Hand-over after the visit to the regional education authority

The authority supplies technical colleges and will tender for 200 six-legged walking robots a year. Students build them, program them and drive them in a tracked arena. The colleges repair them, so spares must be ordinary trade goods for the whole contract, and hand tools must be enough. It is a middle-priced product: cheaper than a research robot, sturdier than a toy.

What they need:

- Carry 0.3 kg on top. Mass without that load: 2.5 kg at most.
- Stand and walk within a 700 mm circle. Stand in a cupboard with 250 mm of clear height.
- Cross the 1.5 m arena within a minute, and turn once on the spot within half a minute.
- Walk for half an hour at 30 W from a rechargeable 6 V supply, which suits their chargers. Charging must not mean taking the robot apart.
- Work on level, polished floors, indoors and dry.
- Survive being set down hard: 27 N upward on one foot.
- Take orders from a PC by radio, and also run behaviour on board.
- Show the overhead cameras two infrared points (940 nm), at least 60 mm apart and visible up to 25° off the vertical. The cameras are already installed.
- Take the colleges' circuit boards, which have four holes on 68.6 × 50.8 mm.
- Have one switch, easy to find from above, that cuts every drive.

The teachers want the mechanism open to view, because students must see how a leg moves. They also expect students to wreck drives, and they don't want to stock several kinds.

The tender compares repair effort and spares as well as price. How the robot is built, and by whom, is left to us.

---

## What the floor asks of a leg

Laden, the robot weighs 2.15 + 0.3 = 2.45 kg, or 24.0 N. A polished floor can't be trusted for grip, so each joint must hold its foot's load without help from friction.

One kind of drive, bought anywhere, means a standard hobby servo: 0.54 N m at stall, and an estimated 0.25 N m lasting. The gait and leg are sized to that, save for the laden knee.

| Choice | Options | Result |
|---|---|---|
| Joints per leg | two or three | With two, a corner foot can't change its reach at floor level. A stride of ±11 mm at a 60° station needs 11 × sin 60° = ±9.5 mm, so it would scrub. Three. |
| Feet lifted | three or two | On three feet, 68 mm outside the lift axis: 24.0/3 × 0.068 = 0.54 N m, over twice the lasting torque. Two opposite feet, with the stance tucked in. |
| Link support | horn only, or both sides | The foot lies 21 mm from the horn plate: 27 N × 21 mm = 0.57 N m would twist the horn. A pivot opposite each horn shares it. |
| Body | moulded shell or two flat decks | A shell needs a large mould for 200 a year and hides the mechanism. Decks. |

## Legs and gait

The swing axes stand on a 137 mm radius. Each leg has 32 mm from swing to lift, 70 mm to the knee and 118 mm to the foot's tip. The hips swing ±45°; lift and knee have ±60°.

In walking, the feet stand 69 mm from their swing axes, and the body gains 11 mm in each 0.32 s beat.

| Axis | Needs | Servo gives |
|---|---|---|
| Swing | no holding torque from weight on a level floor | 0.25 N m lasting |
| Lift | 0.23 N m, estimated | 0.25 N m lasting |
| Knee | 7.1 N × 38 mm = 0.27 N m | 0.25 N m lasting |

The mean load on four feet is 24.0/4 = 6.0 N; 7.1 N is the estimate for the worst foot. Laden, the knee is 0.02 N m over what the servo can hold for long; without the load it needs 0.24 N m. Both that and the lift's 0.23 N m lie within a tenth of an estimated limit: the servo's lasting torque is to be measured. Speed is easier: the quickest move, when a splayed foot is first drawn in, turns an unloaded knee about 71° in 0.32 s, or 220°/s, against 330°/s free.

## Carrying a hard landing into the decks

The splayed right front foot stands 145 mm from its swing axis. At 27 N the hip block tries to tip the swing servo between the decks. The top pivot and the servo's output bearing, 43 mm apart, resist with 27 × 145/43 = 91 N.

Two brackets, 48 mm apart, hold the servo's tabs. The outer one carries 27 × (145 + 34)/48 = 101 N and the inner one 27 × (145 − 14)/48 = 74 N. Under the right middle foot, 124 mm out, they carry 89 and 62 N. The outer bracket lies under its tab and the inner one on top, so this load closes both seats. Each bracket is riveted to the main panel and has a tenon in the rear panel, so both panels work.

The pivot is a small moulded hinge on the servo's base. Foam tape keeps it on, while four lips centre it and take the side load. Its 4 mm stub runs in an acetal bush. With 0.4 mm of end play and 1.8 mm of lip over the base, the lips can't come off while the joint is closed.

## Pieces and how they are made

| Piece (count) | Material | Process and what it asks |
|---|---|---|
| Decks (2), hip panels (12), thigh plates (12), shin plates (12), shin spacers (12) | polycarbonate, 3.175 mm | laser-cut: flat parts; pivot seats reamed |
| Hinge (18) | polycarbonate | injection moulded: draft, parted at the taped face |
| Servo bracket (12) | glass-filled nylon | injection moulded: draft, a slide for the upright's holes |
| Pivot bushes (18) | acetal | turned |
| Foot (6) | natural rubber | compression moulded over a core |
| Tape pad (18) | foam tape | die-cut |
| Circuit boards (4) | FR4 | etched, placed, soldered |

Polycarbonate is chosen over acrylic because it bends before it cracks, and over aluminium because the same sheet weighs less than half. It forbids liquid thread lock, so the screws stay dry.

At 3,600 hinges and 2,400 brackets a year, small moulds are sensible. Everything large stays flat and needs no mould.

Bought parts include the servos, horns, hexagon standoffs, 4-40 screws, nylon push rivets, battery pack, step-up converter, switches, connectors and radio. The rivets pull out again, so a dead servo can be changed.

## Power, orders and lamps

Five NiMH cells give 6 V and 2.8 Ah: 2.8 × 6/30 = 0.56 h. Eighteen stalled servos draw 18 × 0.8 = 14.4 A and the logic 1.6/6 = 0.3 A: together 14.7 A, under the pack's 15 A fuse by only 2%; whether that holds in a warm pack is to be worked out. The stop switch breaks 20 A and is the taller of two toggles on the rear half of the top deck.

The logic runs on 9 V. A block battery for it would be disposable or need its own charger, so a step-up converter on the top deck makes the 9 V from the drives' pack, ahead of the stop switch. Its 1.6 W leaves 2.8 × 6/31.6 = 0.53 h before losses. Whether it rides out the drives' sag without resetting the processor is to be tested. The controller sits on the top deck with the radio. The carrier, which runs the behaviour, sits behind the pack on the lower deck. Both use the colleges' hole pattern.

Each infrared lamp stands on its own post. Their leads leave from below and run under the boards, so none passes over a lamp.

## Eighteen leads through moving hips

Each leg's three leads hang in loops beside or under it, enter between two posts and rise through a deck window to the controller. The longest run is estimated at 394 mm of the servo's 450 mm.

On the left, the knee lead is tied to the thigh. On the right it hangs free, down to about 35 mm above the floor.

The pack's live leads rise inside the posts and are tied to the top deck behind their plug. For a charge, only the socket is pulled off.

## Building and repairing it

1. Rivet the knee servo into the shin, close the shin with three screws and push on the foot.
2. Join brackets and swing servo, then the main panel, lift servo, four bars and rear panel.
3. Screw the thigh's horn plate to both horns and close it with the hinge plate.
4. Fit posts, carrier and pack to the lower deck, then screw the six swing horns on from below.
5. Lower the finished top deck over the six stubs, screw it to the posts and plug in the leads.

The top deck comes off once its twelve post screws are out, the plugs pulled and the pack's two ties released; no wire is unscrewed.

## Check against the brief

| Target | Verdict |
|---|---|
| 2.5 kg | met by estimate: 2.15 kg as drawn, with 0.35 kg left for the payload plate and servo savers; to be weighed |
| 0.3 kg on top | mount missed: the controller fills the middle; lasting knee torque missed by estimate even with the load central: 0.27 N m against 0.25 N m |
| 700 mm circle | met: about 620 mm as a splayed foot first lifts |
| 250 mm height | met as drawn: under 210 mm over the leads; the payload plate and raised lamps have 40 mm left |
| 1.5 m in a minute | 11/0.32 = 34 mm/s, so 44 s by the gait; to be worked out again with the payload plate's stride, and tested for slip |
| One turn in 30 s | 6° a beat, so 19 s by the gait; to be worked out again with the new stance, and tested for slip |
| Half an hour at 30 W, 6 V, rechargeable | 0.53 h by rated capacity for drives and logic together, a thin margin to be tested; the logic's supply in the drives' sag to be tested |
| Charging without dismantling | met: one socket pulled; whether the colleges' chargers take NiMH cells and this plug is to be asked |
| Polished floor | walking: to be tested; with the load, lasting knee torque missed by estimate: 0.27 N m against 0.25 N m; splayed standing: missed |
| 27 N on a foot | missed at the lift and knee joints, which are driven back; frame to be tested |
| PC radio and on-board behaviour | provided; to be tested |
| Infrared points | spacing met: 75 mm; view clear to 30° by estimate, unless the payload shades a lamp; the lamps' beam width to be tested |
| Board holes | met: 68.6 × 50.8 mm |
| One stop switch | met: it breaks 20 A against the drives' 14.4 A; its lever stands 25 mm above the deck, the other 13 mm |
| Mechanism open to view | met: open frames, no covers |
| One kind of drive, trade spares, hand tools | met for drives and hardware, but their supply for the whole contract, above all of servos with a 24-tooth spline and 450 mm lead, is to be agreed with the makers; trade spares missed for the cut, turned and moulded pieces and the circuit boards, which come from us |
| Middle price, repair effort | not costed or timed: the price and a servo change at each joint are to be worked out before release |

Weak spots I accept, save where a change or a question is named:

- Splayed, the right front foot stands 113 mm outside its lift axis. With six feet down that is 24.0/6 × 0.113 = 0.45 N m before the leg's own weight is taken off, more than the servo can hold for long. That stance needs a floor that grips. The robot has to stand with its feet drawn in as for walking: 24.0/6 × (0.069 − 0.032) = 0.15 N m at the lift axis; how it rises into that stance is to be worked out.
- At the same foot, 27 N makes 3.0 N m at the lift axis and 27 N × 49 mm = 1.3 N m at the knee, against 0.54 N m at stall. Both joints are driven back, and their gears may suffer. Sprung servo savers at the lift and knee horns must give way before the gears do; their setting is to be tested, and they need room between the thigh plates.
- There are no brakes. The stop switch lets the robot sink, which can catch fingers: how fast it comes down laden is to be tested, and the authority asked whether it will take that.
- The controller fills the middle of the top deck. Only two spare holes at the front rim are free for a payload's mount, and a load there isn't covered by the torque figures. A payload plate must go over the controller and its leads and leave the stop switch clear; the lamps, which would lie below it, must move up and outward to be seen past the load. The plate and the servo savers add weight to a knee that is already over its lasting torque, so stance and stride are to be worked out again, within the arena's minute.
- The knee folds fully only under a raised thigh, and the right knee leads can snag. The bands already on the right thighs must take them up, with their slack worked out again.
- Reaching the carrier means removing the top deck.
- The step-up converter idles as long as the pack is plugged in. At an estimated 5 mA that empties the pack in 2800/5 = 560 h, or 23 days, so the socket is pulled off for storage as it is for a charge.
- Will the authority take our own pieces and boards as spares if their drawings are open to any workshop?

The model that follows has neither the stand with drawn-in feet, nor the servo savers, nor the payload plate with its moved lamps, nor the new stance and stride that the laden knee needs, nor the right knee leads in their bands. All five hold up its release, and so do the authority's answers about spares, chargers and sinking.

design.py (build123d, millimetres) builds the pieces and their assembly, and ends with product, the parts list, where each made piece names the folder of its shop programs. Its other words: bodies: what moves as one, the first standing still; joins: how the copies of a body hold; joints: a tree, each at 0 in the pose drawn; stops: copies that meet at the end of a range; cables: drawn only; order: each copy with the way it comes from, and how far; show: about six seconds of the product at work; yearly: how many are made in a year; spec: the ratings, loads, sizes and flows of such a product; drives: what moves each axis; tools: tool points with their payload; balances: it walks, flies, swims or balances. Part 1 of 2:

FILE: design.py
"""Six-legged walking robot: a round two-deck body and three right and three left legs of three servos each."""
import math
from collections import defaultdict, namedtuple

from build123d import *


INCH = 25.4
SHEET = INCH / 8  # polycarbonate
DRAFT = 1
LEAD_IN = 0.3

# Screws and rivets
THREAD_D, THREAD_PITCH = 0.112 * INCH, INCH / 40  # 4-40 UNC
TAP_DRILL, SCREW_HOLE = 2.25, 3.1
SCREW_HEAD_D, SCREW_KEY = 4.65, 3 / 32 * INCH
SHORT_SCREW, MEDIUM_SCREW, LONG_SCREW = INCH / 4, 3 / 8 * INCH, INCH / 2
ACORN_AF, ACORN_HEX, ACORN_THREAD = INCH / 4, 3.4, 4
RIVET_D, RIVET_HOLE, RIVET_HEAD_D, RIVET_GRIP, RIVET_TAIL = 4, 4.2, 7.5, 5.75, 2.7

# Standard servo: z along its shaft from its base, the case reaching toward -x
SERVO_L, SERVO_W, SERVO_SHOULDER, SERVO_H = 40, 20, 33.5, 36
SERVO_MID = 10  # from the shaft to the middle of the case
SERVO_SEAMS = (3, 24)
TAB_L, TAB_UNDER, TAB_T = 54, 26.5, 2.5
TAB_TOP = TAB_UNDER + TAB_T
MOUNT_L, MOUNT_W = 48, 10  # standard servo mounting holes
GUSSET_L, GUSSET_T = 3, 1.5
CASE_BLEND, COVER_L, COVER_ARC_R, COVER_ARC_H = 0.5, 25, 7, 1.8
WINDOW_PLAY, NOTCH_W = 0.6, 3.2
GROMMET_Z, GROMMET_TIP = 5.5, SERVO_L / 2 - SERVO_MID + 2.4
JOURNAL_D, SPLINE_D, SPLINE_TEETH, SPLINE_FOOT, SPLINE_TOP = 6, 5.8, 24, 37.4, 41  # 24T servo spline
HORN_D, HORN_T, HORN_FACE, HORN_HOLE_R = 24, 2.5, 42.6, 8.3
HORN_COLLAR_D, HORN_COLLAR_H = 7.8, 1.5  # centres the plate on the horn
HORN_SCREW_HOLE, HORN_PILOT = 2.3, HORN_COLLAR_D + 0.2

# Hinge opposite each horn
TAPE_T, PAD_T, PAD_R, HUB_D, HUB_H, STUB_D, STUB_H = 0.8, 2, 2, 10, 1, 4, 4.4
END_PLAY, PIVOT_PLAY, PIVOT_HOLE, BUSH_PRESS = 0.4, 0.3, INCH / 4, 0.08
PAD_L, PAD_END_W = 30, 10  # the pad's broad middle; its ends, between the case screws
LIP_T, LIP_GRIP, LIP_PLAY, LIP_INSET = 1.2, 1.8, 0.1, 1
ROOT_R = 0.5
HINGE_FACE = TAPE_T + PAD_T + HUB_H

# Body
RIDE_HEIGHT = 156  # floor to the top deck's upper face
DECK_R, ARM_W, HIP_CIRCLE_R, DECK_GAP = 108, INCH, 137, 2 * INCH
POST_CIRCLE_R, POST_COUNT, POST_AF = 3.75 * INCH, 12, 3 / 16 * INCH
POST_THREAD, POST_DRILL = 9, 12.5
SIDE_WINDOW, SIDE_WINDOW_AT = (35, 34), (62.5, 33)
END_WINDOW, END_WINDOW_Y, WINDOW_R = (44, 23), 66.5, 3
SPARE_HOLE, SPARE_HOLE_PITCH, SPARE_HOLE_Y = 4.8, INCH / 2, -92
LOWER_DECK_TOP = -SHEET - DECK_GAP

# Hip block: x outward from the swing axis, y toward the horn side, z from the top deck's upper face
COXA, LIFT_DROP, PANEL_GAP = 32, 21, INCH
BAR_AF = INCH / 4
PANEL_FIT = PANEL_GAP / 2 - 0.1  # the swing servo's hinge and the brackets' toes reach so far toward a panel
BARS = [(-35.5, -11.5), (17.5, -6), (17.5, -52), (46, -52)]
LIFT_FRAME = [(8, -7), (15, 0), (41, 0), (47.5, -7), (47.5, -42), (50.5, -47), (50.5, -54), (40, -60.5), (15, -60.5)]
MAIN_TAIL = [(8, -49), (-40, -49), (-40, -7)]
MAIN_TRUSS = [[(-21, -13), (7, -13), (7, -37)], [(-27, -17), (3, -43), (-27, -43)]]
REAR_TAIL = [(9, -47), (-35, -47), (-40, -42), (-40, -7)]  # its end runs on under the inner bracket's tenon
REAR_TRUSS = [[(-17, -12.5), (15, -12.5), (15, -38)], [(-27, -14), (4, -42), (-27, -42)]]
SWING_BASE_Z = LOWER_DECK_TOP + HORN_FACE
BRACKET_W, BRACKET_FOOT_W, BRACKET_H, BRACKET_WALL, BRACKET_HOLES = 11, 7.8, 22.5, 2.6, (10.5, 18.5)
TENON_W, TENON_L, TENON_PLAY = 4, 3, 0.2  # on the bracket's toe
# The floor lifts the hip block's outer end, so the outer bracket bears under its tab and the inner one on top: 89 and 62 N with 27 N on a foot.
# Each spans both panels: over a third of that goes through its tenon, and the rest through its two rivets, mainly in shear
INNER_BRACKET, OUTER_BRACKET = (-SERVO_MID - MOUNT_L / 2, SWING_BASE_Z - TAB_UNDER), (-SERVO_MID + MOUNT_L / 2, SWING_BASE_Z - TAB_TOP - SHEET)
BRACKETS = (INNER_BRACKET, OUTER_BRACKET)
SERVO_BASE_Y = PANEL_GAP / 2 - TAB_TOP

# Thigh: x from the lift axis to the knee
FEMUR, THIGH_GAP, THIGH_END_R, THIGH_BOSS_R = 70, 47.6, 12, 5
STANDOFFS = [(27.5, 9), (FEMUR - 27.5, -9)]
HORN_PLATE_Y = SERVO_BASE_Y + HORN_FACE
HINGE_PLATE_Y = HORN_PLATE_Y - THIGH_GAP
BAND_X, BAND_W, BAND_HALF, THIGH_TIE_X = 18, 8, 13.9, 38

# Shin: x outward, z up from the knee
TIBIA, FOOT_D, FOOT_L, FOOT_SQUEEZE = 118, 14, 36, 0.8
ANKLE, TOE, PRONG_W = FOOT_L - TIBIA, FOOT_D / 2 - TIBIA, 7.5
BARB, BARBS = 0.8, 3  # on the prong, inside the foot
SHIN_EDGE = [(4.5, 52), (14.5, 30), (14.5, -14), (5.5, ANKLE)]
SHIN_RELIEF = [(-11, -39), (-2.4, -31), (-2.4, -25.5), (-11, -20)]  # clears the lower standoff as the knee folds
SHIN_SCREWS = [(0, 45), (5, -24), (0, -75)]
UPPER_SPACER_FROM, LOWER_SPACER_FROM = 38.5, -18
LEAD_NOTCH = 4  # beyond the grommet, so that the knee servo's lead passes the window with it
SHIN_Y = SERVO_BASE_Y + TAB_UNDER - 1.5 * SHEET

PITCH = INCH / 10
BOARD_L, BOARD_W, BOARD_T, BOARD_R, BOARD_HOLE = 76.2, 58.4, 1.6, 3, 3.2
BOARD_HOLES_L, BOARD_HOLES_W, BOARD_LIFT = 68.6, 50.8, INCH / 2
CHANNELS, BANK_X, BANK_Y = 16, 23.6, 9
HEADER_H, PIN_W, PIN_UP, PIN_DOWN, PIN_HOLE = 2.5, 0.64, 6, 3, 1
PLUG_GRIP = 0.02  # a plug's spring contacts are tight by so much
CONTACT_W = PIN_W - PLUG_GRIP
SERVO_PLUG_H, CAVITY_W = 14, 1.7
TERMINAL_PITCH, TERMINAL_DEPTH, TERMINAL_H, TERMINAL_ENTRY, TERMINAL_HOLE = 5.08, 9.8, 13.8, 4.5, 1.3
XH_PITCH, XH_DEPTH, XH_H, XH_FLOOR, XH_PLUG_H = 2.5, 5.8, 7, 1.5, 8.3  # JST XH
XH_MOUTH, XH_HEEL = 9.2, 2.3  # a side-entry socket, before and behind its pins
LINK_WAYS, MARKER_WAYS, LOGIC_WAYS = 5, 2, 3  # each kind of plug has its own width
SERVO_TERMINAL_AT, RADIO_AT, CONTROLLER_LINK_AT = (4, -32.5), (-17, -22), (-12, 33.5)
RADIO, RADIO_PINS, RADIO_SHIFT, RADIO_LIFT = (24, 32, 10), 4, -6.5, 3.2
CARRIER_Y = 56
# The carrier's sockets open at its rear edge, between two posts
CARRIER_LINK_AT, *MARKER_SOCKETS_AT, LOGIC_SOCKET_AT = [(x, BOARD_W / 2 - XH_MOUTH) for x in (-14, -1.7, 6.8, 16.5)]
MARKER, MARKER_SHIFT, MARKER_LAMP_Y, MARKER_PADS_Y = (16, 25), 8, 9, 17.5
MARKER_POSTS = [(20, -46, 0), (6, 46, 180)]  # x, y, turn
LAMP_HOLE = 0.9

# Supply
CELL_D, CELL_L, CELLS, BATTERY_Y = 23, 43, 5, -32.5  # sub-C cells
STRAP_W, STRAP_T, STRAP_SLOT, STRAP_YS = 12, 0.8, (3.2, 14), (BATTERY_Y - CELL_D, BATTERY_Y + CELL_D)
BLOCK, BLOCK_X = (46, 27, 14), 56  # potted step-up converter
POWER_PLUG, POWER_PLUG_AT, POWER_PIN_PITCH = (22, 13.5, 10), (-74, -38), 6.2
TIE_W, TIE_T, TIE_HOLE, PLUG_TIE_X = 2.5, 0.8, 3.2, -86
PACK_LEAD_Y = -18.7  # the pack's two leads are tied to the top deck behind their plug
LEAD_D, BUNDLE_D = 2.8, 6.2  # a three-wire servo lead; a leg's three leads
# Both toggles stand clear on the rear half of the deck and throw along x; the tall one is the stop
Toggle = namedtuple("Toggle", "at case bush_d neck pivot lever_l lug lug_pitch nut_af nut_t")
STOP_SWITCH = Toggle(at=(38, 62), case=(15, 28, 18), bush_d=12, neck=8, pivot=3, lever_l=22, lug=(6, 8), lug_pitch=18, nut_af=14, nut_t=2.4)
LOGIC_SWITCH = Toggle(at=(-34, 50), case=(8, 13, 10), bush_d=6, neck=5, pivot=2, lever_l=11, lug=(2, 5), lug_pitch=4.7, nut_af=8, nut_t=1.6)
SWITCH_THROW, SWITCH_PLAY, SWITCH_PITCH = 18, 0.2, 0.75
LUG_T, WIRE_D, POWER_WIRE_D = 0.8, 1.2, 2.4  # 26 and 16 AWG over their insulation

# Legs as they stand: station, hand (1 right, -1 left), swing from radial, shin outward from plumb, first channel
Leg = namedtuple("Leg", "name station hand swing shin channel")
LEGS = [
    Leg("right middle", 0, 1, 15, 13, 6),
    Leg("right rear", 60, 1, -17, 0, 11),
    Leg("left rear", 120, -1, -6, 19, 11),
    Leg("left middle", 180, -1, 29, 12, 6),
    Leg("left front", 240, -1, -8, -5, 1),
    Leg("right front", 300, 1, -10, 26, 1),
]
SWING_RANGE, LIFT_RANGE, KNEE_RANGE = 45, 60, 60


def polar(r, angle):
    return r * math.cos(math.radians(angle)), r * math.sin(math.radians(angle))


def grid(length, width):
    return [(i * length / 2, j * width / 2) for i in (-1, 1) for j in (-1, 1)]


def row(count, pitch):
    return [(k - (count - 1) / 2) * pitch for k in range(count)]


ON_BASE = (Align.CENTER, Align.CENTER, Align.MIN)
HANGING = (Align.CENTER, Align.CENTER, Align.MAX)
POSTS = [polar(POST_CIRCLE_R, (k + 0.5) * 360 / POST_COUNT) for k in range(POST_COUNT)]
CONTROLLER_HOLES = grid(BOARD_HOLES_W, BOARD_HOLES_L)
CARRIER_HOLES = grid(BOARD_HOLES_L, BOARD_HOLES_W)
PLUG_TIE_HOLES = [(PLUG_TIE_X, POWER_PLUG_AT[1] + y) for y in row(2, POWER_PLUG[1] + TIE_T)]
PACK_TIE_HOLES = [(PLUG_TIE_X, PACK_LEAD_Y + y) for y in row(2, 2 * (POWER_WIRE_D + TIE_T))]


# ---------------------------------------------------------------- shared sketches

def rounded_outline(points, radius):
    with BuildSketch() as outline:
        Polygon(*points, align=None)
        fillet(outline.vertices(), radius)
    face = outline.face()
    return face if face.normal_at().Z > 0 else -face


def cross(length, width, end_length, end_width):
    """The corners of a broad middle with a narrow end at each side."""
    quarter = [(end_length / 2, end_width / 2), (length / 2, end_width / 2), (length / 2, width / 2)]
    half = quarter + [(-x, y) for x, y in quarter[::-1]]
    return half + [(-x, -y) for x, y in half]


TAPE_CORNERS = cross(PAD_L - 1, SERVO_W - 1, SERVO_L - 1, PAD_END_W - 1)


def servo_mount():
    """Takes a standard servo lengthwise along y; the notches pass its gussets."""
    with BuildSketch() as mount:
        Rectangle(SERVO_W + WINDOW_PLAY, SERVO_L + WINDOW_PLAY)
        SlotOverall(SERVO_L + WINDOW_PLAY + 2 * NOTCH_W, NOTCH_W, rotation=90)
        with GridLocations(MOUNT_W, MOUNT_L, 2, 2):
            Circle(RIVET_HOLE / 2)
    return mount.sketch


def base_window():
    """Takes a servo's base lengthwise along y, with the lips of its hinge."""
    with BuildSketch() as window:
        Rectangle(SERVO_W + WINDOW_PLAY, SERVO_L + WINDOW_PLAY)
        Rectangle(SERVO_W + 2 * LIP_T + WINDOW_PLAY, PAD_L - 2 * LIP_INSET + WINDOW_PLAY)
        Rectangle(PAD_END_W - 2 * LIP_INSET + WINDOW_PLAY, SERVO_L + 2 * LIP_T + WINDOW_PLAY)
    return window.sketch


def horn_mount():
    with BuildSketch() as mount:
        Circle(HORN_PILOT / 2)
        with PolarLocations(HORN_HOLE_R, 2):
            Circle(HORN_SCREW_HOLE / 2)
    return mount.sketch


def deck_outline():
    with BuildSketch() as deck:
        Circle(DECK_R)
        with PolarLocations(HIP_CIRCLE_R / 2, len(LEGS)):
            SlotCenterToCenter(HIP_CIRCLE_R, ARM_W)
        fillet([v for v in deck.vertices() if abs(math.hypot(v.X, v.Y) - DECK_R) < 0.01 and v.Y], WINDOW_R)
        with GridLocations(2 * SIDE_WINDOW_AT[0], 2 * SIDE_WINDOW_AT[1], 2, 2):
            RectangleRounded(*SIDE_WINDOW, WINDOW_R, mode=Mode.SUBTRACT)
        with Locations(*POSTS):
            Circle(SCREW_HOLE / 2, mode=Mode.SUBTRACT)
    return deck.sketch


def hip_outline(tail, truss):
    with BuildSketch() as panel:
        add(rounded_outline(LIFT_FRAME + tail, 3))
        for corners in truss:
            add(rounded_outline(corners, 1.6), mode=Mode.SUBTRACT)
        with Locations(*BARS):
            Circle(SCREW_HOLE / 2, mode=Mode.SUBTRACT)
    return panel.sketch


def tangent_points(a, b):
    """Where the common tangent leaves circle a and meets circle b, going clockwise round both; each is (x, y, r)."""
    heading = math.atan2(b[1] - a[1], b[0] - a[0]) + math.acos((a[2] - b[2]) / math.dist(a[:2], b[:2]))
    return [(x + r * math.cos(heading), y + r * math.sin(heading)) for x, y, r in (a, b)]


def thigh_outline():
    lobes = [(0, 0, THIGH_END_R), (*STANDOFFS[0], THIGH_BOSS_R), (FEMUR, 0, THIGH_END_R), (*STANDOFFS[1], THIGH_BOSS_R)]
    with BuildSketch() as plate:
        Polygon(*[p for a, b in zip(lobes, lobes[1:] + lobes[:1]) for p in tangent_points(a, b)][::-1], align=None)
        for x, y, r in lobes:
            with Locations((x, y)):
                Circle(r)
        with Locations(*STANDOFFS):
            Circle(SCREW_HOLE / 2, mode=Mode.SUBTRACT)
    return plate.sketch


def shin_outline():
    barb_l = (ANKLE - TOE) / BARBS
    outer = SHIN_EDGE + [p for k in range(BARBS) for p in ((PRONG_W / 2, ANKLE - k * barb_l), (PRONG_W / 2 - BARB, ANKLE - (k + 1) * barb_l))]
    inner = [(-x, y) for x, y in outer[::-1]]
    with BuildSketch() as shin:
        Polygon(*(outer + inner[:2 * BARBS + 1] + SHIN_RELIEF + inner[2 * BARBS + 1:])[::-1], align=None)
        fillet([v for v in shin.vertices() if v.Y > 0], 6)
        fillet([v for v in shin.vertices() if ANKLE + 1 < v.Y < 0], 4)
        fillet([v for v in shin.vertices() if v.Y < TOE + 1], 1)
        with Locations(*SHIN_SCREWS):
            Circle(SCREW_HOLE / 2, mode=Mode.SUBTRACT)
    return shin.sketch


def spline_outline(play=0):
    points = [polar((SPLINE_D + play) / 2 - 0.25 * (k % 2), k * 180 / SPLINE_TEETH) for k in range(2 * SPLINE_TEETH)]
    with BuildSketch() as teeth:
        Polygon(*points, align=None)
    return teeth.sketch


# ---------------------------------------------------------------- laser-cut sheet

def make_top_deck():
    with BuildPart() as deck:
        with BuildSketch():
            add(deck_outline())
            with GridLocations(0, 2 * END_WINDOW_Y, 1, 2):
                RectangleRounded(*END_WINDOW, WINDOW_R, mode=Mode.SUBTRACT)
        extrude(amount=SHEET)
        with PolarLocations(HIP_CIRCLE_R, len(LEGS)):
            Hole(PIVOT_HOLE / 2)
        with Locations(*[(x, SPARE_HOLE_Y) for x in row(2, SPARE_HOLE_PITCH)]):
            Hole(SPARE_HOLE / 2)
        with Locations(*CONTROLLER_HOLES, *[post[:2] for post in MARKER_POSTS]):
            Hole(SCREW_HOLE / 2)
        for toggle in (STOP_SWITCH, LOGIC_SWITCH):
            with Locations(toggle.at):
                Hole((toggle.bush_d + SWITCH_PLAY) / 2)
        with Locations(*PLUG_TIE_HOLES, *PACK_TIE_HOLES):
            Hole(TIE_HOLE / 2)
    return deck.part


def make_lower_deck():
    with BuildPart() as deck:
        with BuildSketch():
            add(deck_outline())
            with PolarLocations(HIP_CIRCLE_R, len(LEGS)):
                add(horn_mount(), mode=Mode.SUBTRACT)
            with Locations(*[(x, y) for x in row(2, CELL_L + STRAP_SLOT[0]) for y in STRAP_YS]):
                RectangleRounded(*STRAP_SLOT, 0.8, mode=Mode.SUBTRACT)
        extrude(amount=SHEET)
        with Locations(*[(x, y + CARRIER_Y) for x, y in CARRIER_HOLES]):
            Hole(SCREW_HOLE / 2)
    return deck.part


def make_hip_main_panel():
    with BuildPart() as panel:
        with BuildSketch():
            add(hip_outline(MAIN_TAIL, MAIN_TRUSS))
            with Locations((COXA, -LIFT_DROP - SERVO_MID)):
                add(servo_mount(), mode=Mode.SUBTRACT)
        extrude(amount=SHEET)
        with Locations(*[(x, foot + z) for x, foot in BRACKETS for z in BRACKET_HOLES]):
            Hole(RIVET_HOLE / 2)
    return panel.part


def make_hip_rear_panel():
    with BuildPart() as panel:
        with BuildSketch():
            add(hip_outline(REAR_TAIL, REAR_TRUSS))
            with Locations((COXA, -LIFT_DROP - SERVO_MID)):
                add(base_window(), mode=Mode.SUBTRACT)
            with Locations(*[(x, foot + SHEET / 2) for x, foot in BRACKETS]):  # seats for the brackets' tenons
                Rectangle(TENON_W + TENON_PLAY, SHEET + TENON_PLAY, mode=Mode.SUBTRACT)
        extrude(amount=SHEET)
    return panel.part


def make_thigh_horn_plate():
    with BuildPart() as plate:
        with BuildSketch():
            add(thigh_outline())
            with Locations((0, 0), (FEMUR, 0)):
                add(horn_mount(), mode=Mode.SUBTRACT)
        extrude(amount=SHEET)
    return plate.part


def make_thigh_hinge_plate():
    with BuildPart() as plate:
        extrude(thigh_outline(), SHEET)
        with Locations((0, 0), (FEMUR, 0)):
            Hole(PIVOT_HOLE / 2)
    return plate.part


def make_shin_plate():
    with BuildPart() as plate:
        with BuildSketch():
            add(shin_outline())
            with Locations((0, SERVO_MID)):
                add(servo_mount(), mode=Mode.SUBTRACT)
            SlotOverall(2 * (GROMMET_TIP + LEAD_NOTCH), NOTCH_W, rotation=90, mode=Mode.SUBTRACT)
        extrude(amount=SHEET)
    return plate.part


def make_upper_shin_spacer():
    with BuildPart() as spacer:
        extrude(shin_outline(), SHEET)
        split(bisect_by=Plane((0, UPPER_SPACER_FROM, 0), z_dir=(0, 1, 0)))
    return spacer.part


def make_lower_shin_spacer():
    with BuildPart() as spacer:
        extrude(shin_outline(), SHEET)
        split(bisect_by=Plane((0, LOWER_SPACER_FROM, 0), z_dir=(0, -1, 0)))
    return spacer.part


def make_tape_pad():
    with BuildPart() as pad:
        extrude(rounded_outline(TAPE_CORNERS, PAD_R), TAPE_T)
    return pad.part


# ---------------------------------------------------------------- turned

THIGH_FLANGE = THIGH_GAP - HORN_FACE - HINGE_FACE - END_PLAY
DECK_FLANGE = DECK_GAP - HORN_FACE - HINGE_FACE - END_PLAY


def pivot_bush(flange):
    """Pressed into its plate from the inside. Its flange takes the hinge's thrust and is shut in between plate and hinge."""
    with BuildPart() as bush:
        Cylinder((PIVOT_HOLE + BUSH_PRESS) / 2, SHEET, align=ON_BASE)
        chamfer(bush.edges().sort_by(Axis.Z)[-1], LEAD_IN)
        Cylinder(HUB_D / 2, flange, align=HANGING)
        Hole((STUB_D + PIVOT_PLAY) / 2)
        chamfer(bush.edges().filter_by(GeomType.CIRCLE).group_by(Axis.Z)[0].sort_by(SortBy.RADIUS)[0], LEAD_IN)
    return bush.part


def make_thigh_bush():
    return pivot_bush(THIGH_FLANGE)


def make_deck_bush():
    return pivot_bush(DECK_FLANGE)


# ---------------------------------------------------------------- moulded

def innermost(outline):
    return outline.edges().sort_by(lambda edge: edge.distance_to((0, 0, 0)))[0]


def make_hinge():
    """Origin at the middle of its taped face. Four lips go over the servo's base: they centre the stub on the shaft and take its side load.
    On a swing servo the pad's long edges bear on the two hip panels."""
    lip_h, ends = TAPE_T + LIP_GRIP, SERVO_L + 2 * LIP_T + WINDOW_PLAY
    with BuildPart() as hinge:
        extrude(rounded_outline(cross(PAD_L, 2 * PANEL_FIT, ends, PAD_END_W), 1), PAD_T, taper=DRAFT)
        with BuildSketch(Plane.XY.offset(PAD_T)):
            with Locations((SERVO_MID, 0)):
                Circle(HUB_D / 2)
        extrude(amount=HUB_H, taper=DRAFT)
        with Locations((SERVO_MID, 0, PAD_T + HUB_H)):
            Cylinder(STUB_D / 2, STUB_H, align=ON_BASE)
        fillet(hinge.edges().filter_by(lambda edge: edge.is_closed).sort_by(SortBy.RADIUS)[:2].sort_by(Axis.Z)[0], ROOT_R)
        chamfer(hinge.edges().sort_by(Axis.Z)[-1], ROOT_R)
        with BuildSketch():
            with GridLocations(0, SERVO_W + LIP_PLAY + LIP_T, 1, 2):
                Rectangle(PAD_L - 2 * LIP_INSET, LIP_T)
            with GridLocations(SERVO_L + LIP_PLAY + LIP_T, 0, 2, 1):
                Rectangle(LIP_T, PAD_END_W - 2 * LIP_INSET)
        extrude(amount=-lip_h, taper=DRAFT / 2)
        chamfer([innermost(tip) for tip in hinge.faces().group_by(Axis.Z)[0]], LEAD_IN)
        fillet([innermost(root) for root in hinge.faces().sort_by(SortBy.AREA).filter_by(lambda face: abs(face.center().Z) < 0.01)[-1].inner_wires()], ROOT_R)
    return hinge.part


def make_servo_bracket():
    """The upright lies against the main panel, and the foot spans the hip block to its tenon's seat in the rear panel.
    A tab of the swing servo bears on one face of the foot or the other."""
    lean, back = math.tan(math.radians(DRAFT / 2)), PANEL_GAP / 2
    inside, land = back - BRACKET_WALL, (MOUNT_L - SERVO_L) / 2 - GUSSET_L - 0.2
    with BuildPart() as bracket:
        with BuildSketch(Plane.YZ):
            Polygon((inside, 0), (back, 0), (back, BRACKET_H), (inside + lean * BRACKET_H, BRACKET_H), align=None)
        extrude(amount=BRACKET_W, both=True)
        with BuildSketch(Plane.XZ):
            Trapezoid(BRACKET_W, BRACKET_H, 90 - DRAFT, align=(Align.CENTER, Align.MIN))
        extrude(amount=PANEL_GAP, both=True, mode=Mode.INTERSECT)
        with BuildSketch():
            Rectangle(BRACKET_FOOT_W, 2 * PANEL_FIT)
            with Locations((0, -PANEL_FIT)):
                Rectangle(TENON_W, 2 * TENON_L)
        extrude(amount=SHEET, taper=DRAFT)
        chamfer(bracket.faces().sort_by(Axis.Y)[0].edges().sort_by(Axis.Z)[1:], LEAD_IN)
        fillet(bracket.edges().filter_by(Axis.X).sort_by_distance((0, inside, SHEET))[0], ROOT_R)
        with BuildSketch(Plane.XZ):  # reliefs for the tab's gusset
            Polygon((land + SHEET - 1, 0), (BRACKET_FOOT_W, 0), (BRACKET_FOOT_W, SHEET), (land, SHEET), (land + SHEET - 1, 1), align=None)
            mirror(about=Plane.YZ)
        extrude(amount=(GUSSET_T + WINDOW_PLAY) / 2, both=True, mode=Mode.SUBTRACT)
        with Locations(*[(0, y) for y in row(2, MOUNT_W)]):
            Hole(RIVET_HOLE / 2)
        with Locations(*[Plane.XZ * Pos(0, z) for z in BRACKET_HOLES]):
            Hole(RIVET_HOLE / 2)
    return bracket.part


def make_foot():
    """Origin at the middle of its ball; the socket grips the shin's barbed prong."""
    with BuildPart() as foot:
        Cylinder(FOOT_D / 2, ANKLE - TOE, align=ON_BASE)
        Sphere(FOOT_D / 2)
        Box(PRONG_W - FOOT_SQUEEZE, 3 * SHEET - FOOT_SQUEEZE, ANKLE - TOE, align=ON_BASE, mode=Mode.SUBTRACT)
    return foot.part


# ---------------------------------------------------------------- circuit boards

def pins_at(centre, count, pitch):
    return [(centre[0] + x, centre[1]) for x in row(count, pitch)]


def circuit_board(size, holes):
    """holes: the places for each diameter."""
    with BuildPart() as board:
        with BuildSketch():
            RectangleRounded(*size, BOARD_R)
            for d, points in holes.items():
                with Locations(*points):
                    Circle(d / 2, mode=Mode.SUBTRACT)
        extrude(amount=BOARD_T)
    return board.part


def make_servo_controller():
    banks = [p for side in (-1, 1) for y in row(CHANNELS, PITCH) for p in pins_at((side * BANK_X, BANK_Y + y), 3, PITCH)]
    pins = banks + pins_at(RADIO_AT, RADIO_PINS, PITCH) + pins_at(CONTROLLER_LINK_AT, LINK_WAYS, XH_PITCH)
    return circuit_board((BOARD_W, BOARD_L), {BOARD_HOLE: CONTROLLER_HOLES, PIN_HOLE: pins, TERMINAL_HOLE: pins_at(SERVO_TERMINAL_AT, 2, TERMINAL_PITCH)})


def make_carrier_board():
    sockets = [(CARRIER_LINK_AT, LINK_WAYS), (LOGIC_SOCKET_AT, LOGIC_WAYS), *[(at, MARKER_WAYS) for at in MARKER_SOCKETS_AT]]
    return circuit_board((BOARD_L, BOARD_W), {BOARD_HOLE: CARRIER_HOLES, PIN_HOLE: [p for at, ways in sockets for p in pins_at(at, ways, XH_PITCH)]})


def make_marker_board():
    with BuildPart() as board:
        with BuildSketch():
            with Locations((0, MARKER_SHIFT)):
                RectangleRounded(*MARKER, BOARD_R)
        extrude(amount=BOARD_T)
        Hole(BOARD_HOLE / 2)
        with Locations(*pins_at((0, MARKER_LAMP_Y), 2, PITCH)):
            Hole(LAMP_HOLE / 2)
        with Locations(*pins_at((0, MARKER_PADS_Y), 2, PITCH)):
            Hole(PIN_HOLE / 2)
    return board.part


# ---------------------------------------------------------------- bought: servo

def make_servo_case():
    with BuildPart() as case:
        with BuildSketch():
            with Locations((-SERVO_MID, 0)):
                shell = RectangleRounded(SERVO_L, SERVO_W, 1.5)
        extrude(amount=SERVO_SHOULDER)
        fillet(case.edges().group_by(Axis.Z)[-1], CASE_BLEND)
        chamfer(case.edges().group_by(Axis.Z)[0], LEAD_IN)
        for z in SERVO_SEAMS:
            with BuildSketch(Plane.XY.offset(z)):
                add(shell)
                offset(shell, -0.3, mode=Mode.SUBTRACT)
            extrude(amount=0.3, mode=Mode.SUBTRACT)
        with BuildSketch(Plane.XY.offset(TAB_UNDER)):
            with Locations((-SERVO_MID, 0)):
                RectangleRounded(TAB_L, SERVO_W - 1, 1)
                with GridLocations(MOUNT_L, MOUNT_W, 2, 2):
                    Circle(RIVET_HOLE / 2, mode=Mode.SUBTRACT)
                with GridLocations(TAB_L, MOUNT_W, 2, 2):
                    Rectangle(TAB_L - MOUNT_L, 2.2, mode=Mode.SUBTRACT)
        extrude(amount=TAB_T)
        with BuildSketch(Plane.XZ):  # gussets
            with Locations((-SERVO_MID, TAB_TOP)):
                Trapezoid(SERVO_L + 2 * GUSSET_L, 3.5, 45, align=(Align.CENTER, Align.MIN))
        extrude(amount=GUSSET_T / 2, both=True)
        with BuildSketch(Plane.XY.offset(SERVO_SHOULDER)):  # gear cover
            Circle(SERVO_W / 2 - 1)
            Rectangle(COVER_L, SERVO_W - 2, align=(Align.MAX, Align.CENTER))
        extrude(amount=SERVO_H - SERVO_SHOULDER)
        fillet(case.edges().group_by(Axis.Z)[-1], CASE_BLEND)
        with Locations((COVER_ARC_R / 2 - COVER_L, 0, SERVO_SHOULDER)):  # step over the first gear
            Cylinder(COVER_ARC_R, COVER_ARC_H, align=ON_BASE)
        with Locations((-16, 0, SERVO_H)):  # label panel
            Box(14, SERVO_W - 5, 0.3, align=HANGING, mode=Mode.SUBTRACT)
        with Locations((0, 0, SERVO_H)):  # bearing boss
            Cylinder(6.5, 1.2, align=ON_BASE)
        with Locations((0, 0, TAB_TOP)):
            Cylinder(JOURNAL_D / 2 + 0.03, SERVO_H, align=ON_BASE, mode=Mode.SUBTRACT)
        with Locations(*[(x - SERVO_MID, y) for x, y in grid(SERVO_L - 5, SERVO_W - 5)]):  # case screws
            Cylinder(1.8, 1.5, align=ON_BASE, mode=Mode.SUBTRACT)
            with Locations((0, 0, 0.2)):
                Cone(1.2, 1.6, 1.3, align=ON_BASE)
            for turn in (45, 135):
                Box(1.8, 0.4, 0.9, rotation=(0, 0, turn), align=ON_BASE, mode=Mode.SUBTRACT)
        with BuildSketch(Plane.XZ):  # the grommet's collar and tapered sleeve
            with Locations((GROMMET_TIP, GROMMET_Z)):
                half = [(0, LEAD_D / 2), (-1.6, 1.7), (-1.6, 2), (-3, 2)]
                Polygon(*half, *[(x, -z) for x, z in half[::-1]], align=None)
        extrude(amount=LEAD_D / 2, both=True)
    return case.part


def make_servo_output():
    with BuildPart() as shaft:
        with Locations((0, 0, TAB_TOP)):
            Cylinder(JOURNAL_D / 2, SPLINE_FOOT - TAB_TOP, align=ON_BASE)
        with BuildSketch(Plane.XY.offset(SPLINE_FOOT)):
            add(spline_outline())
        extrude(amount=SPLINE_TOP - SPLINE_FOOT)
        with Locations((0, 0, SPLINE_TOP)):
            Hole(1.1, 7)
    return shaft.part


def make_servo_horn():
    with BuildPart() as horn:
        with Locations((0, 0, HORN_FACE)):
            Cylinder(HORN_D / 2, HORN_T, align=HANGING)
            Cylinder(4.5, HORN_FACE - SPLINE_FOOT - 0.2, align=HANGING)
            Cylinder(HORN_COLLAR_D / 2, HORN_COLLAR_H, align=ON_BASE)
            Cylinder(2.9, HORN_COLLAR_H, align=ON_BASE, mode=Mode.SUBTRACT)
        chamfer(horn.edges().group_by(Axis.Z)[-1].sort_by(SortBy.RADIUS)[-1], LEAD_IN)
        with BuildSketch(Plane.XY.offset(SPLINE_FOOT)):
            add(spline_outline(0.02))
        extrude(amount=SPLINE_TOP - SPLINE_FOOT, mode=Mode.SUBTRACT)
        Hole(SCREW_HOLE / 2, 2 * HORN_FACE)
        with PolarLocations(HORN_HOLE_R, 4):
            Hole(0.8, 2 * HORN_FACE)
    return horn.part


# ---------------------------------------------------------------- bought: fasteners

def socket_screw(length):
    with BuildPart() as screw:
        Cylinder(SCREW_HEAD_D / 2, THREAD_D, align=ON_BASE)
        Cylinder(THREAD_D / 2, length, align=HANGING)
        ends = screw.edges().filter_by(GeomType.CIRCLE).sort_by(Axis.Z)
        chamfer([ends[0], ends[-1]], LEAD_IN)
        with BuildSketch(Plane.XY.offset(THREAD_D)):
            RegularPolygon(SCREW_KEY / 2, 6, major_radius=False)
        extrude(amount=-1.5, mode=Mode.SUBTRACT)
    return screw.part


def make_short_screw():
    return socket_screw(SHORT_SCREW)


def make_screw():
    return socket_screw(MEDIUM_SCREW)


def make_shin_screw():
    return socket_screw(LONG_SCREW)


def tapping_screw(d, length, head_d, head_h):
    with BuildPart() as screw:
        with BuildSketch(Plane.XZ):
            Polygon((0, -length), (0.2, -length), (d / 2, 0.8 * d - length), (d / 2, 0), (head_d / 2, 0),
                    (head_d / 2, 0.58 * head_h), (head_d / 3, head_h), (0, head_h), align=None)
        revolve(axis=Axis.Z)
        with Locations((0, 0, head_h)):
            for turn in (0, 90):
                Box(head_d / 2, 0.5, head_h / 2, rotation=(0, 0, turn), align=HANGING, mode=Mode.SUBTRACT)
    return screw.part


def make_horn_screw():
    return tapping_screw(2.2, 8, 4.2, 1.8)


def make_spline_screw():
    return tapping_screw(2.9, 6.5, 5.5, 2.4)


def hexagon_standoff(af, length):
    """Tapped 4-40 at both ends."""
    with BuildPart() as standoff:
        with BuildSketch():
            RegularPolygon(af / 2, 6, major_radius=False)
        extrude(amount=length)
        with Locations(Plane.XY.offset(length), Plane.YX):
            CounterBoreHole(TAP_DRILL / 2, THREAD_D / 2, POST_THREAD, POST_DRILL)
    return standoff.part


def make_deck_post():
    return hexagon_standoff(POST_AF, DECK_GAP)


def make_thigh_standoff():
    return hexagon_standoff(POST_AF, THIGH_GAP)


def make_spacer_bar():
    return hexagon_standoff(BAR_AF, PANEL_GAP)


def make_board_standoff():
    return hexagon_standoff(BAR_AF, BOARD_LIFT)


def make_acorn_nut():
    with BuildPart() as nut:
        with BuildSketch():
            RegularPolygon(ACORN_AF / 2, 6, major_radius=False)
        extrude(amount=ACORN_HEX)
        with Locations((0, 0, ACORN_HEX)):
            Sphere(ACORN_AF / 2 - 0.2)
        Cylinder(THREAD_D / 2, ACORN_THREAD, align=ON_BASE, mode=Mode.SUBTRACT)
    return nut.part


def make_push_rivet():
    """As set: its split tail is spread behind the work."""
    r, tip = RIVET_D / 2, -RIVET_GRIP - RIVET_TAIL
    with BuildPart() as rivet:
        with BuildSketch(Plane.XZ):
            Polygon((0, 0), (1.1, 0), (1.1, tip), (r - 0.3, tip), (r + 0.6, -RIVET_GRIP - 0.4), (r + 0.6, -RIVET_GRIP), (r, -RIVET_GRIP), (r, 0),
                    (RIVET_HEAD_D / 2, 0), (RIVET_HEAD_D / 2, 1), (2.8, 1.2), (2.2, 2), (0, 2), align=None)
        revolve(axis=Axis.Z)
        with Locations((0, 0, -1)):
            Box(1, RIVET_HEAD_D, -tip, align=HANGING, mode=Mode.SUBTRACT)
    return rivet.part


def loop(points, thickness, width, buckle=None):
    """A strap or tie drawn round the corners given in x and z, its width along y."""
    with BuildPart() as band:
        with BuildSketch(Plane.XZ):
            inside = Polygon(*points, align=None)
            offset(amount=thickness)
            add(inside, mode=Mode.SUBTRACT)
        extrude(amount=width / 2, both=True)
        if buckle:
            with Locations((buckle[0], 0, buckle[1])):
                Box(4.5, width + 2, 3.5, align=ON_BASE)
    return band.part


def make_battery_strap():
    return loop([(-CELL_L / 2, -SHEET), (CELL_L / 2, -SHEET), (CELL_L / 2, CELL_D), (-CELL_L / 2, CELL_D)], STRAP_T, STRAP_W)


ROUND_THIGH = [(0, -BAND_HALF), (SHEET, -BAND_HALF), (SHEET, BAND_HALF), (0, BAND_HALF)]


def make_thigh_band():
    """Round a right hinge plate; it can take up the knee's lead, which hangs free on this side."""
    return loop(ROUND_THIGH, STRAP_T, BAND_W)


def make_thigh_tie():
    """Holds the knee's lead against a left hinge plate's inner face."""
    return loop(ROUND_THIGH + [(-LEAD_D, 1.5), (-LEAD_D, -1.5)], TIE_T, TIE_W)


def make_lead_tie():
    """Gathers a leg's three leads."""
    with BuildPart() as tie:
        Cylinder(BUNDLE_D / 2 + TIE_T, TIE_W)
        Hole(BUNDLE_D / 2)
        with Locations((BUNDLE_D / 2 + 0.2, 0)):
            Box(3.5, 4.5, TIE_W + 2, align=(Align.MIN, Align.CENTER, Align.CENTER))
    return tie.part


def make_block_tie():
    bridge, half, top = SIDE_WINDOW_AT[1] - SIDE_WINDOW[1] / 2, BLOCK[1] / 2, BLOCK[2]
    return loop([(-bridge, -SHEET), (bridge, -SHEET), (bridge, 0), (half, top), (-half, top), (-bridge, 0)], TIE_T, TIE_W, (0, top))


def deck_tie(width, top):
    """Through two holes in the top deck, and round what lies between them."""
    half = width / 2
    return loop([(-half, -SHEET), (half, -SHEET), (half, top), (-half, top)], TIE_T, TIE_W, (0, top))


def make_plug_tie():
    return deck_tie(*POWER_PLUG[1:])


def make_pack_lead_tie():
    return deck_tie(2 * POWER_WIRE_D, POWER_WIRE_D)


# ---------------------------------------------------------------- bought: electrics

def pin_header(columns, rows):
    with BuildPart() as header:
        Box(columns * PITCH, rows * PITCH, HEADER_H, align=ON_BASE)
        with BuildSketch(Plane.XY.offset(-PIN_DOWN)):
            with GridLocations(PITCH, PITCH, columns, rows):
                Rectangle(PIN_W, PIN_W)
        extrude(amount=PIN_DOWN + HEADER_H + PIN_UP)
    return header.part


def make_servo_header():
    return pin_header(3, CHANNELS)


def make_radio_header():
    return pin_header(RADIO_PINS, 1)


def make_servo_plug():
    with BuildPart() as plug:
        Box(3 * PITCH + 0.3, PITCH - 0.04, SERVO_PLUG_H, align=ON_BASE)
        chamfer(plug.edges().filter_by(Axis.Z).group_by(Axis.Y)[0], 0.6)  # marks its way round; the black wire goes outward
        with GridLocations(PITCH, 0, 3, 1):
            Box(CONTACT_W, CONTACT_W, PIN_UP, align=ON_BASE, mode=Mode.SUBTRACT)
        with Locations(*[(x, 0, SERVO_PLUG_H) for x in row(3, PITCH)]):  # each wire runs down its cavity to its contact
            Box(CAVITY_W, CAVITY_W, SERVO_PLUG_H - PIN_UP, align=HANGING, mode=Mode.SUBTRACT)
        with Locations(*[(x, PITCH / 2, PIN_UP + 0.5) for x in row(3, PITCH)]):  # windows for the contacts' latches
            Box(1.3, PITCH / 2, 2.5, align=ON_BASE, mode=Mode.SUBTRACT)
    return plug.part


def make_radio_module():
    with BuildPart() as radio:
        with Locations((0, RADIO_SHIFT, RADIO_LIFT - HEADER_H)):
            Box(*RADIO, align=ON_BASE)
        fillet(radio.edges().filter_by(Axis.Z), 2.5)
        chamfer(radio.edges().group_by(Axis.Z)[-1], 0.8)
        Box(RADIO_PINS * PITCH, PITCH, PIN_UP, align=ON_BASE)
        with GridLocations(PITCH, 0, RADIO_PINS, 1):
            Box(CONTACT_W, CONTACT_W, PIN_UP + 1, align=ON_BASE, mode=Mode.SUBTRACT)
    return radio.part


def make_screw_terminal():
    """Its wires come in from -y."""
    with BuildPart() as terminal:
        Box(2 * TERMINAL_PITCH, TERMINAL_DEPTH, TERMINAL_H, align=ON_BASE)
        chamfer(terminal.edges().filter_by(Axis.X).group_by(Axis.Z)[-1], 2)
        with GridLocations(TERMINAL_PITCH, 0, 2, 1):
            Cylinder(0.5, PIN_DOWN, align=HANGING)
        with Locations(*[(x, 0, TERMINAL_H) for x in row(2, TERMINAL_PITCH)]):
            Hole(1.8, 2)
        with Locations(*[(x, -TERMINAL_DEPTH / 2, TERMINAL_ENTRY) for x in row(2, TERMINAL_PITCH)]):
            Box(3, 4, 3.6, mode=Mode.SUBTRACT)
    return terminal.part


def xh_socket(ways):
    with BuildPart() as socket:
        Box((ways + 1) * XH_PITCH, XH_DEPTH, XH_H, align=ON_BASE)
        with Locations((0, 0, XH_FLOOR)):
            Box((ways + 1) * XH_PITCH - 1.6, XH_DEPTH - 1.6, XH_H, align=ON_BASE, mode=Mode.SUBTRACT)
            Box(1.4, XH_DEPTH, XH_H, align=(Align.CENTER, Align.MIN, Align.MIN), mode=Mode.SUBTRACT)  # keyway
        with GridLocations(XH_PITCH, 0, ways, 1):
            Box(PIN_W, PIN_W, PIN_DOWN, align=HANGING)
    return socket.part


def xh_side_socket(ways):
    """Its mouth faces +y."""
    with BuildPart() as socket:
        with Locations((0, XH_MOUTH, XH_DEPTH / 2)):
            Box((ways + 1) * XH_PITCH, XH_MOUTH + XH_HEEL, XH_DEPTH, align=(Align.CENTER, Align.MAX, Align.CENTER))
            Box((ways + 1) * XH_PITCH - 1.6, XH_H - XH_FLOOR, XH_DEPTH - 1.6, align=(Align.CENTER, Align.MAX, Align.CENTER), mode=Mode.SUBTRACT)
            Box(1.4, XH_H - XH_FLOOR, XH_DEPTH, align=(Align.CENTER, Align.MAX, Align.MIN), mode=Mode.SUBTRACT)  # keyway
        with GridLocations(XH_PITCH, 0, ways, 1):
            Box(PIN_W, PIN_W, PIN_DOWN, align=HANGING)
    return socket.part


def xh_plug(ways):
    with BuildPart() as plug:
        Box((ways + 1) * XH_PITCH - 1.6, XH_DEPTH - 1.6 + PLUG_GRIP, XH_PLUG_H, align=ON_BASE)
        Box(1.2, XH_DEPTH / 2, XH_PLUG_H, align=(Align.CENTER, Align.MIN, Align.MIN))  # key
    return plug.part


def make_link_socket():
    return xh_socket(LINK_WAYS)


def make_carrier_link_socket():
    return xh_side_socket(LINK_WAYS)


def make_link_plug():
    return xh_plug(LINK_WAYS)


def make_marker_socket():
    return xh_side_socket(MARKER_WAYS)


def make_marker_plug():
    return xh_plug(MARKER_WAYS)


def make_logic_socket():
    return xh_side_socket(LOGIC_WAYS)


def make_logic_plug():
    return xh_plug(LOGIC_WAYS)


def make_infrared_lamp():
    with BuildPart() as lamp:
        Cylinder(2.5, 8.6, align=ON_BASE)
        fillet(lamp.edges().sort_by(Axis.Z)[-1], 2.4)
        Cylinder(2.9, 1, align=ON_BASE)
        with GridLocations(PITCH, 0, 2, 1):
            Box(0.5, 0.5, 4, align=HANGING)
    return lamp.part


def make_servo_battery():
    with BuildPart() as pack:
        with BuildSketch(Plane.YZ):
            with Locations(*[(y, CELL_D / 2) for y in row(CELLS, CELL_D)]):
                Circle(CELL_D / 2)
            with Locations((0, CELL_D / 2)):  # the sleeve bridges the cells
                Rectangle((CELLS - 1) * CELL_D, CELL_D - 3)
        extrude(amount=CELL_L / 2, both=True)
    return pack.part


def make_logic_converter():
    with BuildPart() as block:
        Box(*BLOCK, align=ON_BASE)
        fillet(block.edges().filter_by(Axis.X), 1.5)
    return block.part


def power_noses():
    """One round and one square, so that the plug goes in one way only."""
    with BuildSketch(Plane.YZ) as noses:
        with Locations((-POWER_PIN_PITCH / 2, POWER_PLUG[2] / 2)):
            Circle(2.5)
        with Locations((POWER_PIN_PITCH / 2, POWER_PLUG[2] / 2)):
            Rectangle(5, 5)
    return noses.sketch


def make_battery_plug():
    with BuildPart() as plug:
        Box(*POWER_PLUG, align=(Align.MAX, Align.CENTER, Align.MIN))
        fillet(plug.edges().filter_by(Axis.X), 1)
        extrude(power_noses(), 10)
    return plug.part


def make_battery_socket():
    with BuildPart() as socket:
        Box(*POWER_PLUG, align=(Align.MIN, Align.CENTER, Align.MIN))
        fillet(socket.edges().filter_by(Axis.X), 1)
        extrude(power_noses(), 10.5, mode=Mode.SUBTRACT)
    return socket.part


def toggle_body(toggle):
    """z = 0 is the deck's upper face; the lever throws along y."""
    lever_r = toggle.bush_d / 5 + 0.05
    with BuildPart() as switch:
        with Locations((0, 0, -SHEET)):
            Box(*toggle.case, align=HANGING)
            Cylinder(toggle.bush_d / 2, SHEET + toggle.neck, align=ON_BASE)
        with Locations((0, 0, -SHEET - toggle.case[2])):
            with GridLocations(0, toggle.lug_pitch, 1, 2):
                Box(toggle.lug[0], LUG_T, toggle.lug[1], align=HANGING)
        with Locations((0, 0, toggle.pivot)):
            Sphere(toggle.bush_d / 3 + 0.05, mode=Mode.SUBTRACT)
            for lean in row(2, SWITCH_THROW):
                Cylinder(lever_r, toggle.neck, rotation=(lean, 0, 0), align=ON_BASE, mode=Mode.SUBTRACT)
            Box(2 * lever_r, toggle.neck / 5, toggle.neck, align=ON_BASE, mode=Mode.SUBTRACT)
    return switch.part


def toggle_lever(toggle):
    with BuildPart() as lever:
        Cylinder(toggle.bush_d / 5, toggle.lever_l, align=ON_BASE)
        fillet(lever.edges().sort_by(Axis.Z)[-1], toggle.bush_d / 6)
        Sphere(toggle.bush_d / 3)
    return lever.part


def toggle_nut(toggle):
    with BuildPart() as nut:
        with BuildSketch():
            RegularPolygon(toggle.nut_af / 2, 6, major_radius=False)
        extrude(amount=toggle.nut_t)
        Hole(toggle.bush_d / 2)
    return nut.part


def make_stop_switch_body():
    return toggle_body(STOP_SWITCH)


def make_stop_switch_lever():
    return toggle_lever(STOP_SWITCH)


def make_stop_switch_nut():
    return toggle_nut(STOP_SWITCH)


def make_switch_body():
    return toggle_body(LOGIC_SWITCH)


def make_switch_lever():
    return toggle_lever(LOGIC_SWITCH)


def make_switch_nut():
    return toggle_nut(LOGIC_SWITCH)


# ---------------------------------------------------------------- where every copy stands

places, bodies, joins, joints, drives, stops, cables = defaultdict(list), defaultdict(list), [], [], [], [], []
spots = {}
TOP = Pos(0, 0, RIDE_HEIGHT)
LOWER = TOP * Pos(0, 0, LOWER_DECK_TOP)
FLIP = Rot(180, 0, 0)
UP, DOWN = (0, 0, 1), (0, 0, -1)


def copy(piece, body, place):
    places[piece].append(place)
    name = f"{piece}-{len(places[piece])}"
    bodies[body].append(name)
    spots[name] = place
    return name


def point(frame, *xyz):
    return (frame * Pos(*xyz)).position


def way(frame, *xyz):
    return point(frame, *xyz) - frame.position


def step(names, towards=UP, travel=20):
    """Puts copies in; they come from that direction of the first one's own axes."""
    names = [names] if isinstance(names, str) else list(names)
    return {"put": names, "from": way(spots[names[0]], *towards), "travel": travel}


def screwed_on(standoffs, screws, towards=UP, travel=20):
    """Each standoff is held by its flats until its screw is in."""
    return [move for standoff, screw in zip(standoffs, screws) for move in (step(standoff, towards, travel), step(screw))]


def group(name, steps):
    return {"group": name, "steps": steps}


def group_step(name, direction, travel):
    return {"put": ["@" + name], "from": direction, "travel": travel}


def threaded(name):
    return {"put": [name], "in_place": "threaded"}


def lift_angle(leg):
    """The thigh's slope at which the foot stands on the floor."""
    knee_z = FOOT_D / 2 - TOE * math.cos(math.radians(leg.shin))
    return math.degrees(math.asin((knee_z - RIDE_HEIGHT + LIFT_DROP) / FEMUR))


def link_frames(leg):
    hip = TOP * Rot(0, 0, leg.station) * Pos(HIP_CIRCLE_R, 0, 0) * Rot(0, 0, leg.swing)
    thigh = hip * Pos(COXA, 0, -LIFT_DROP) * Rot(0, -lift_angle(leg), 0)
    return hip, thigh, thigh * Pos(FEMUR, 0, 0) * Rot(0, lift_angle(leg) - leg.shin, 0)


Servo = namedtuple("Servo", "case output horn unit hinge_steps horn_steps")


def servo(place, horn_place, case_body, horn_body):
    """A servo with its taped hinge and its horn."""
    case, output = copy("Servo case", case_body, place), copy("Servo output", horn_body, horn_place)
    tape = copy("Tape pad", case_body, place * FLIP * Pos(-SERVO_MID, 0, 0))
    hinge = copy("Hinge", case_body, place * FLIP * Pos(-SERVO_MID, 0, TAPE_T))
    horn = copy("Servo horn", horn_body, horn_place)
    screw = copy("Spline screw", horn_body, horn_place * Pos(0, 0, HORN_FACE))
    joins.extend([[tape, case, "glue"], [tape, hinge, "glue"]])  # the tape's own adhesive
    return Servo(case, output, horn, [case, output], [step(tape), step(hinge)], [step(horn), step(screw)])


def horn_screws(unit, body):
    return [copy("Horn screw", body, spots[unit.horn] * Pos(x, 0, HORN_FACE + SHEET)) for x in row(2, 2 * HORN_HOLE_R)]


def rivet(body, place, behind):
    name = copy("Push rivet", body, place)
    joins.append([name, behind, "snap"])  # its pin spreads the tail after it is in, and is pulled to take it out
    return name


def tab_holes(unit, z):
    return [spots[unit.case] * Pos(x - SERVO_MID, y, z) for x, y in grid(MOUNT_L, MOUNT_W)]

def build_leg(leg):
    """Places one leg; gives its servos and the steps that put it together."""
    hip, thigh, shin = link_frames(leg)
    on_hip, on_thigh, on_shin = (f"{leg.name} {link}" for link in ("hip", "thigh", "shin"))
    horn_side = (0, 0, -leg.hand)  # in the axes of a flat piece
    hinge_side = (0, 0, leg.hand)

    def flat(frame, middle):
        return frame * Pos(0, leg.hand * middle + SHEET / 2, 0) * Rot(90, 0, 0)

    def across(frame, x, y, z, side=1, x_dir=(1, 0, 0)):
        return frame * Plane((x, leg.hand * y, z), x_dir=x_dir, z_dir=(0, leg.hand * side, 0)).location

    swing_base = Pos(0, 0, SWING_BASE_Z) * FLIP
    swing = servo(hip * swing_base, hip * Rot(0, 0, -leg.swing) * swing_base, on_hip, "body")
    lift = servo(across(hip, COXA, SERVO_BASE_Y, -LIFT_DROP, x_dir=UP), across(thigh, 0, SERVO_BASE_Y, 0), on_hip, on_thigh)
    knee = servo(across(shin, 0, SERVO_BASE_Y, 0, x_dir=DOWN), across(thigh, FEMUR, SERVO_BASE_Y, 0), on_shin, on_thigh)

    # Shin
    near, far = (copy("Shin plate", on_shin, flat(shin, SHIN_Y + y)) for y in (SHEET, -SHEET))
    spacers = [copy(f"{end} shin spacer", on_shin, flat(shin, SHIN_Y)) for end in ("Upper", "Lower")]
    knee_rivets = [rivet(on_shin, at, near) for at in tab_holes(knee, TAB_TOP)]
    shin_screws = [copy("Shin screw", on_shin, across(shin, x, SHIN_Y + 1.5 * SHEET, z)) for x, z in SHIN_SCREWS]
    nuts = [copy("Acorn nut", on_shin, across(shin, x, SHIN_Y - 1.5 * SHEET, z, -1)) for x, z in SHIN_SCREWS]
    foot = copy("Foot", on_shin, shin * Pos(0, leg.hand * SHIN_Y, TOE))
    joins.append([foot, near, "press"])
    shin_steps = [{"put": [near]}, step(knee.unit, travel=40), step(knee_rivets), step(shin_screws), step(spacers, hinge_side), step(far, hinge_side, 30),
                  step(nuts), step(foot, DOWN, 35), *knee.hinge_steps, *knee.horn_steps]

    # Hip block
    panel_y, outside = (PANEL_GAP + SHEET) / 2, PANEL_GAP / 2 + SHEET
    main, rear = copy("Hip main panel", on_hip, flat(hip, panel_y)), copy("Hip rear panel", on_hip, flat(hip, -panel_y))
    inner, outer = brackets = [copy("Servo bracket", on_hip, hip * Pos(x, 0, foot) * Rot(0, 0, 90 - 90 * leg.hand)) for x, foot in BRACKETS]
    bracket_rivets = [rivet(on_hip, across(hip, x, outside, foot + z), bracket) for (x, foot), bracket in zip(BRACKETS, brackets) for z in BRACKET_HOLES]
    inner_rivets = [rivet(on_hip, at * FLIP, swing.case) for at in tab_holes(swing, TAB_UNDER - SHEET)[:2]]
    outer_rivets = [rivet(on_hip, at * FLIP, outer) for at in tab_holes(swing, TAB_UNDER)[2:]]
    lift_rivets = [rivet(on_hip, at, lift.case) for at in tab_holes(lift, TAB_TOP + SHEET)]
    bars = [copy("Spacer bar", on_hip, across(hip, x, -PANEL_GAP / 2, z)) for x, z in BARS]
    main_screws, rear_screws = ([copy("Screw", on_hip, across(hip, x, side * outside, z, side)) for x, z in BARS] for side in (1, -1))
    hip_steps = [{"put": swing.unit}, step(inner, UP, 30), step(inner_rivets), step(outer, DOWN, 30), step(outer_rivets), *swing.hinge_steps,
                 step(main, horn_side), step(bracket_rivets), step(lift.unit, DOWN, 30), step(lift_rivets), *screwed_on(bars, main_screws, DOWN, 35),
                 step(rear, hinge_side), step(rear_screws), *lift.hinge_steps, *swing.horn_steps, *lift.horn_steps]

    # Thigh
    horn_plate = copy("Thigh horn plate", on_thigh, flat(thigh, HORN_PLATE_Y + SHEET / 2))
    hinge_plate = copy("Thigh hinge plate", on_thigh, flat(thigh, HINGE_PLATE_Y - SHEET / 2))
    standoffs = [copy("Thigh standoff", on_thigh, across(thigh, x, HINGE_PLATE_Y, z)) for x, z in STANDOFFS]
    horn_plate_screws = [copy("Screw", on_thigh, across(thigh, x, HORN_PLATE_Y + SHEET, z)) for x, z in STANDOFFS]
    hinge_plate_screws = [copy("Screw", on_thigh, across(thigh, x, HINGE_PLATE_Y - SHEET, z, -1)) for x, z in STANDOFFS]
    bushes = [copy("Thigh bush", on_thigh, across(thigh, x, HINGE_PLATE_Y, 0, -1)) for x in (0, FEMUR)]
    joins.extend([bush, hinge_plate, "press"] for bush in bushes)
    inward = way(thigh, 0, -leg.hand, 0)
    leg_steps = [{"put": [horn_plate]}, *screwed_on(standoffs, horn_plate_screws, DOWN),
                 group_step(on_hip, inward, 60), step(horn_screws(lift, on_thigh)), group_step(on_shin, inward, 60), step(horn_screws(knee, on_thigh)),
                 group_step(f"{leg.name} hinge plate", inward, 20), step(hinge_plate_screws)]
    piece, band_x = ("Thigh band", BAND_X) if leg.hand > 0 else ("Thigh tie", THIGH_TIE_X)
    band = copy(piece, on_thigh, thigh * Pos(band_x, leg.hand * HINGE_PLATE_Y, 0) * Rot(0, 0, -90 * leg.hand))
    joins.append([band, hinge_plate, "tie"])  # closed by hook and loop, or by a ratchet
    leg_steps.append(threaded(band))

    pitch_axis = way(thigh, 0, -1, 0)
    for axis_name, unit, on, moves, frame, axis, posed, reach in (
            ("swing", swing, "body", on_hip, hip * Pos(0, 0, -LIFT_DROP), UP, leg.swing, SWING_RANGE),
            ("lift", lift, on_hip, on_thigh, thigh, pitch_axis, lift_angle(leg), LIFT_RANGE),
            ("knee", knee, on_thigh, on_shin, shin, pitch_axis, leg.shin - lift_angle(leg), KNEE_RANGE)):
        name = f"{leg.name} {axis_name}"
        joints.append({"name": name, "type": "hinge", "on": on, "moves": moves, "at": frame.position, "axis": axis, "range": [-reach - posed, reach - posed]})
        drives.append({"joint": name, "by": unit.unit, "rated": 0.25, "peak": 0.54, "speed": 330, "brake": False})  # stall and free speed; the lasting torque is an estimate
    joints[-1]["after"] = {f"{leg.name} lift": LIFT_RANGE - lift_angle(leg)}  # the shin folds right in only under a raised thigh
    return (swing, lift, knee), [group(on_shin, shin_steps), group(on_hip, hip_steps),
                                 group(f"{leg.name} hinge plate", [{"put": [hinge_plate]}, step(bushes, DOWN)]), group(f"{leg.name} leg", leg_steps)]
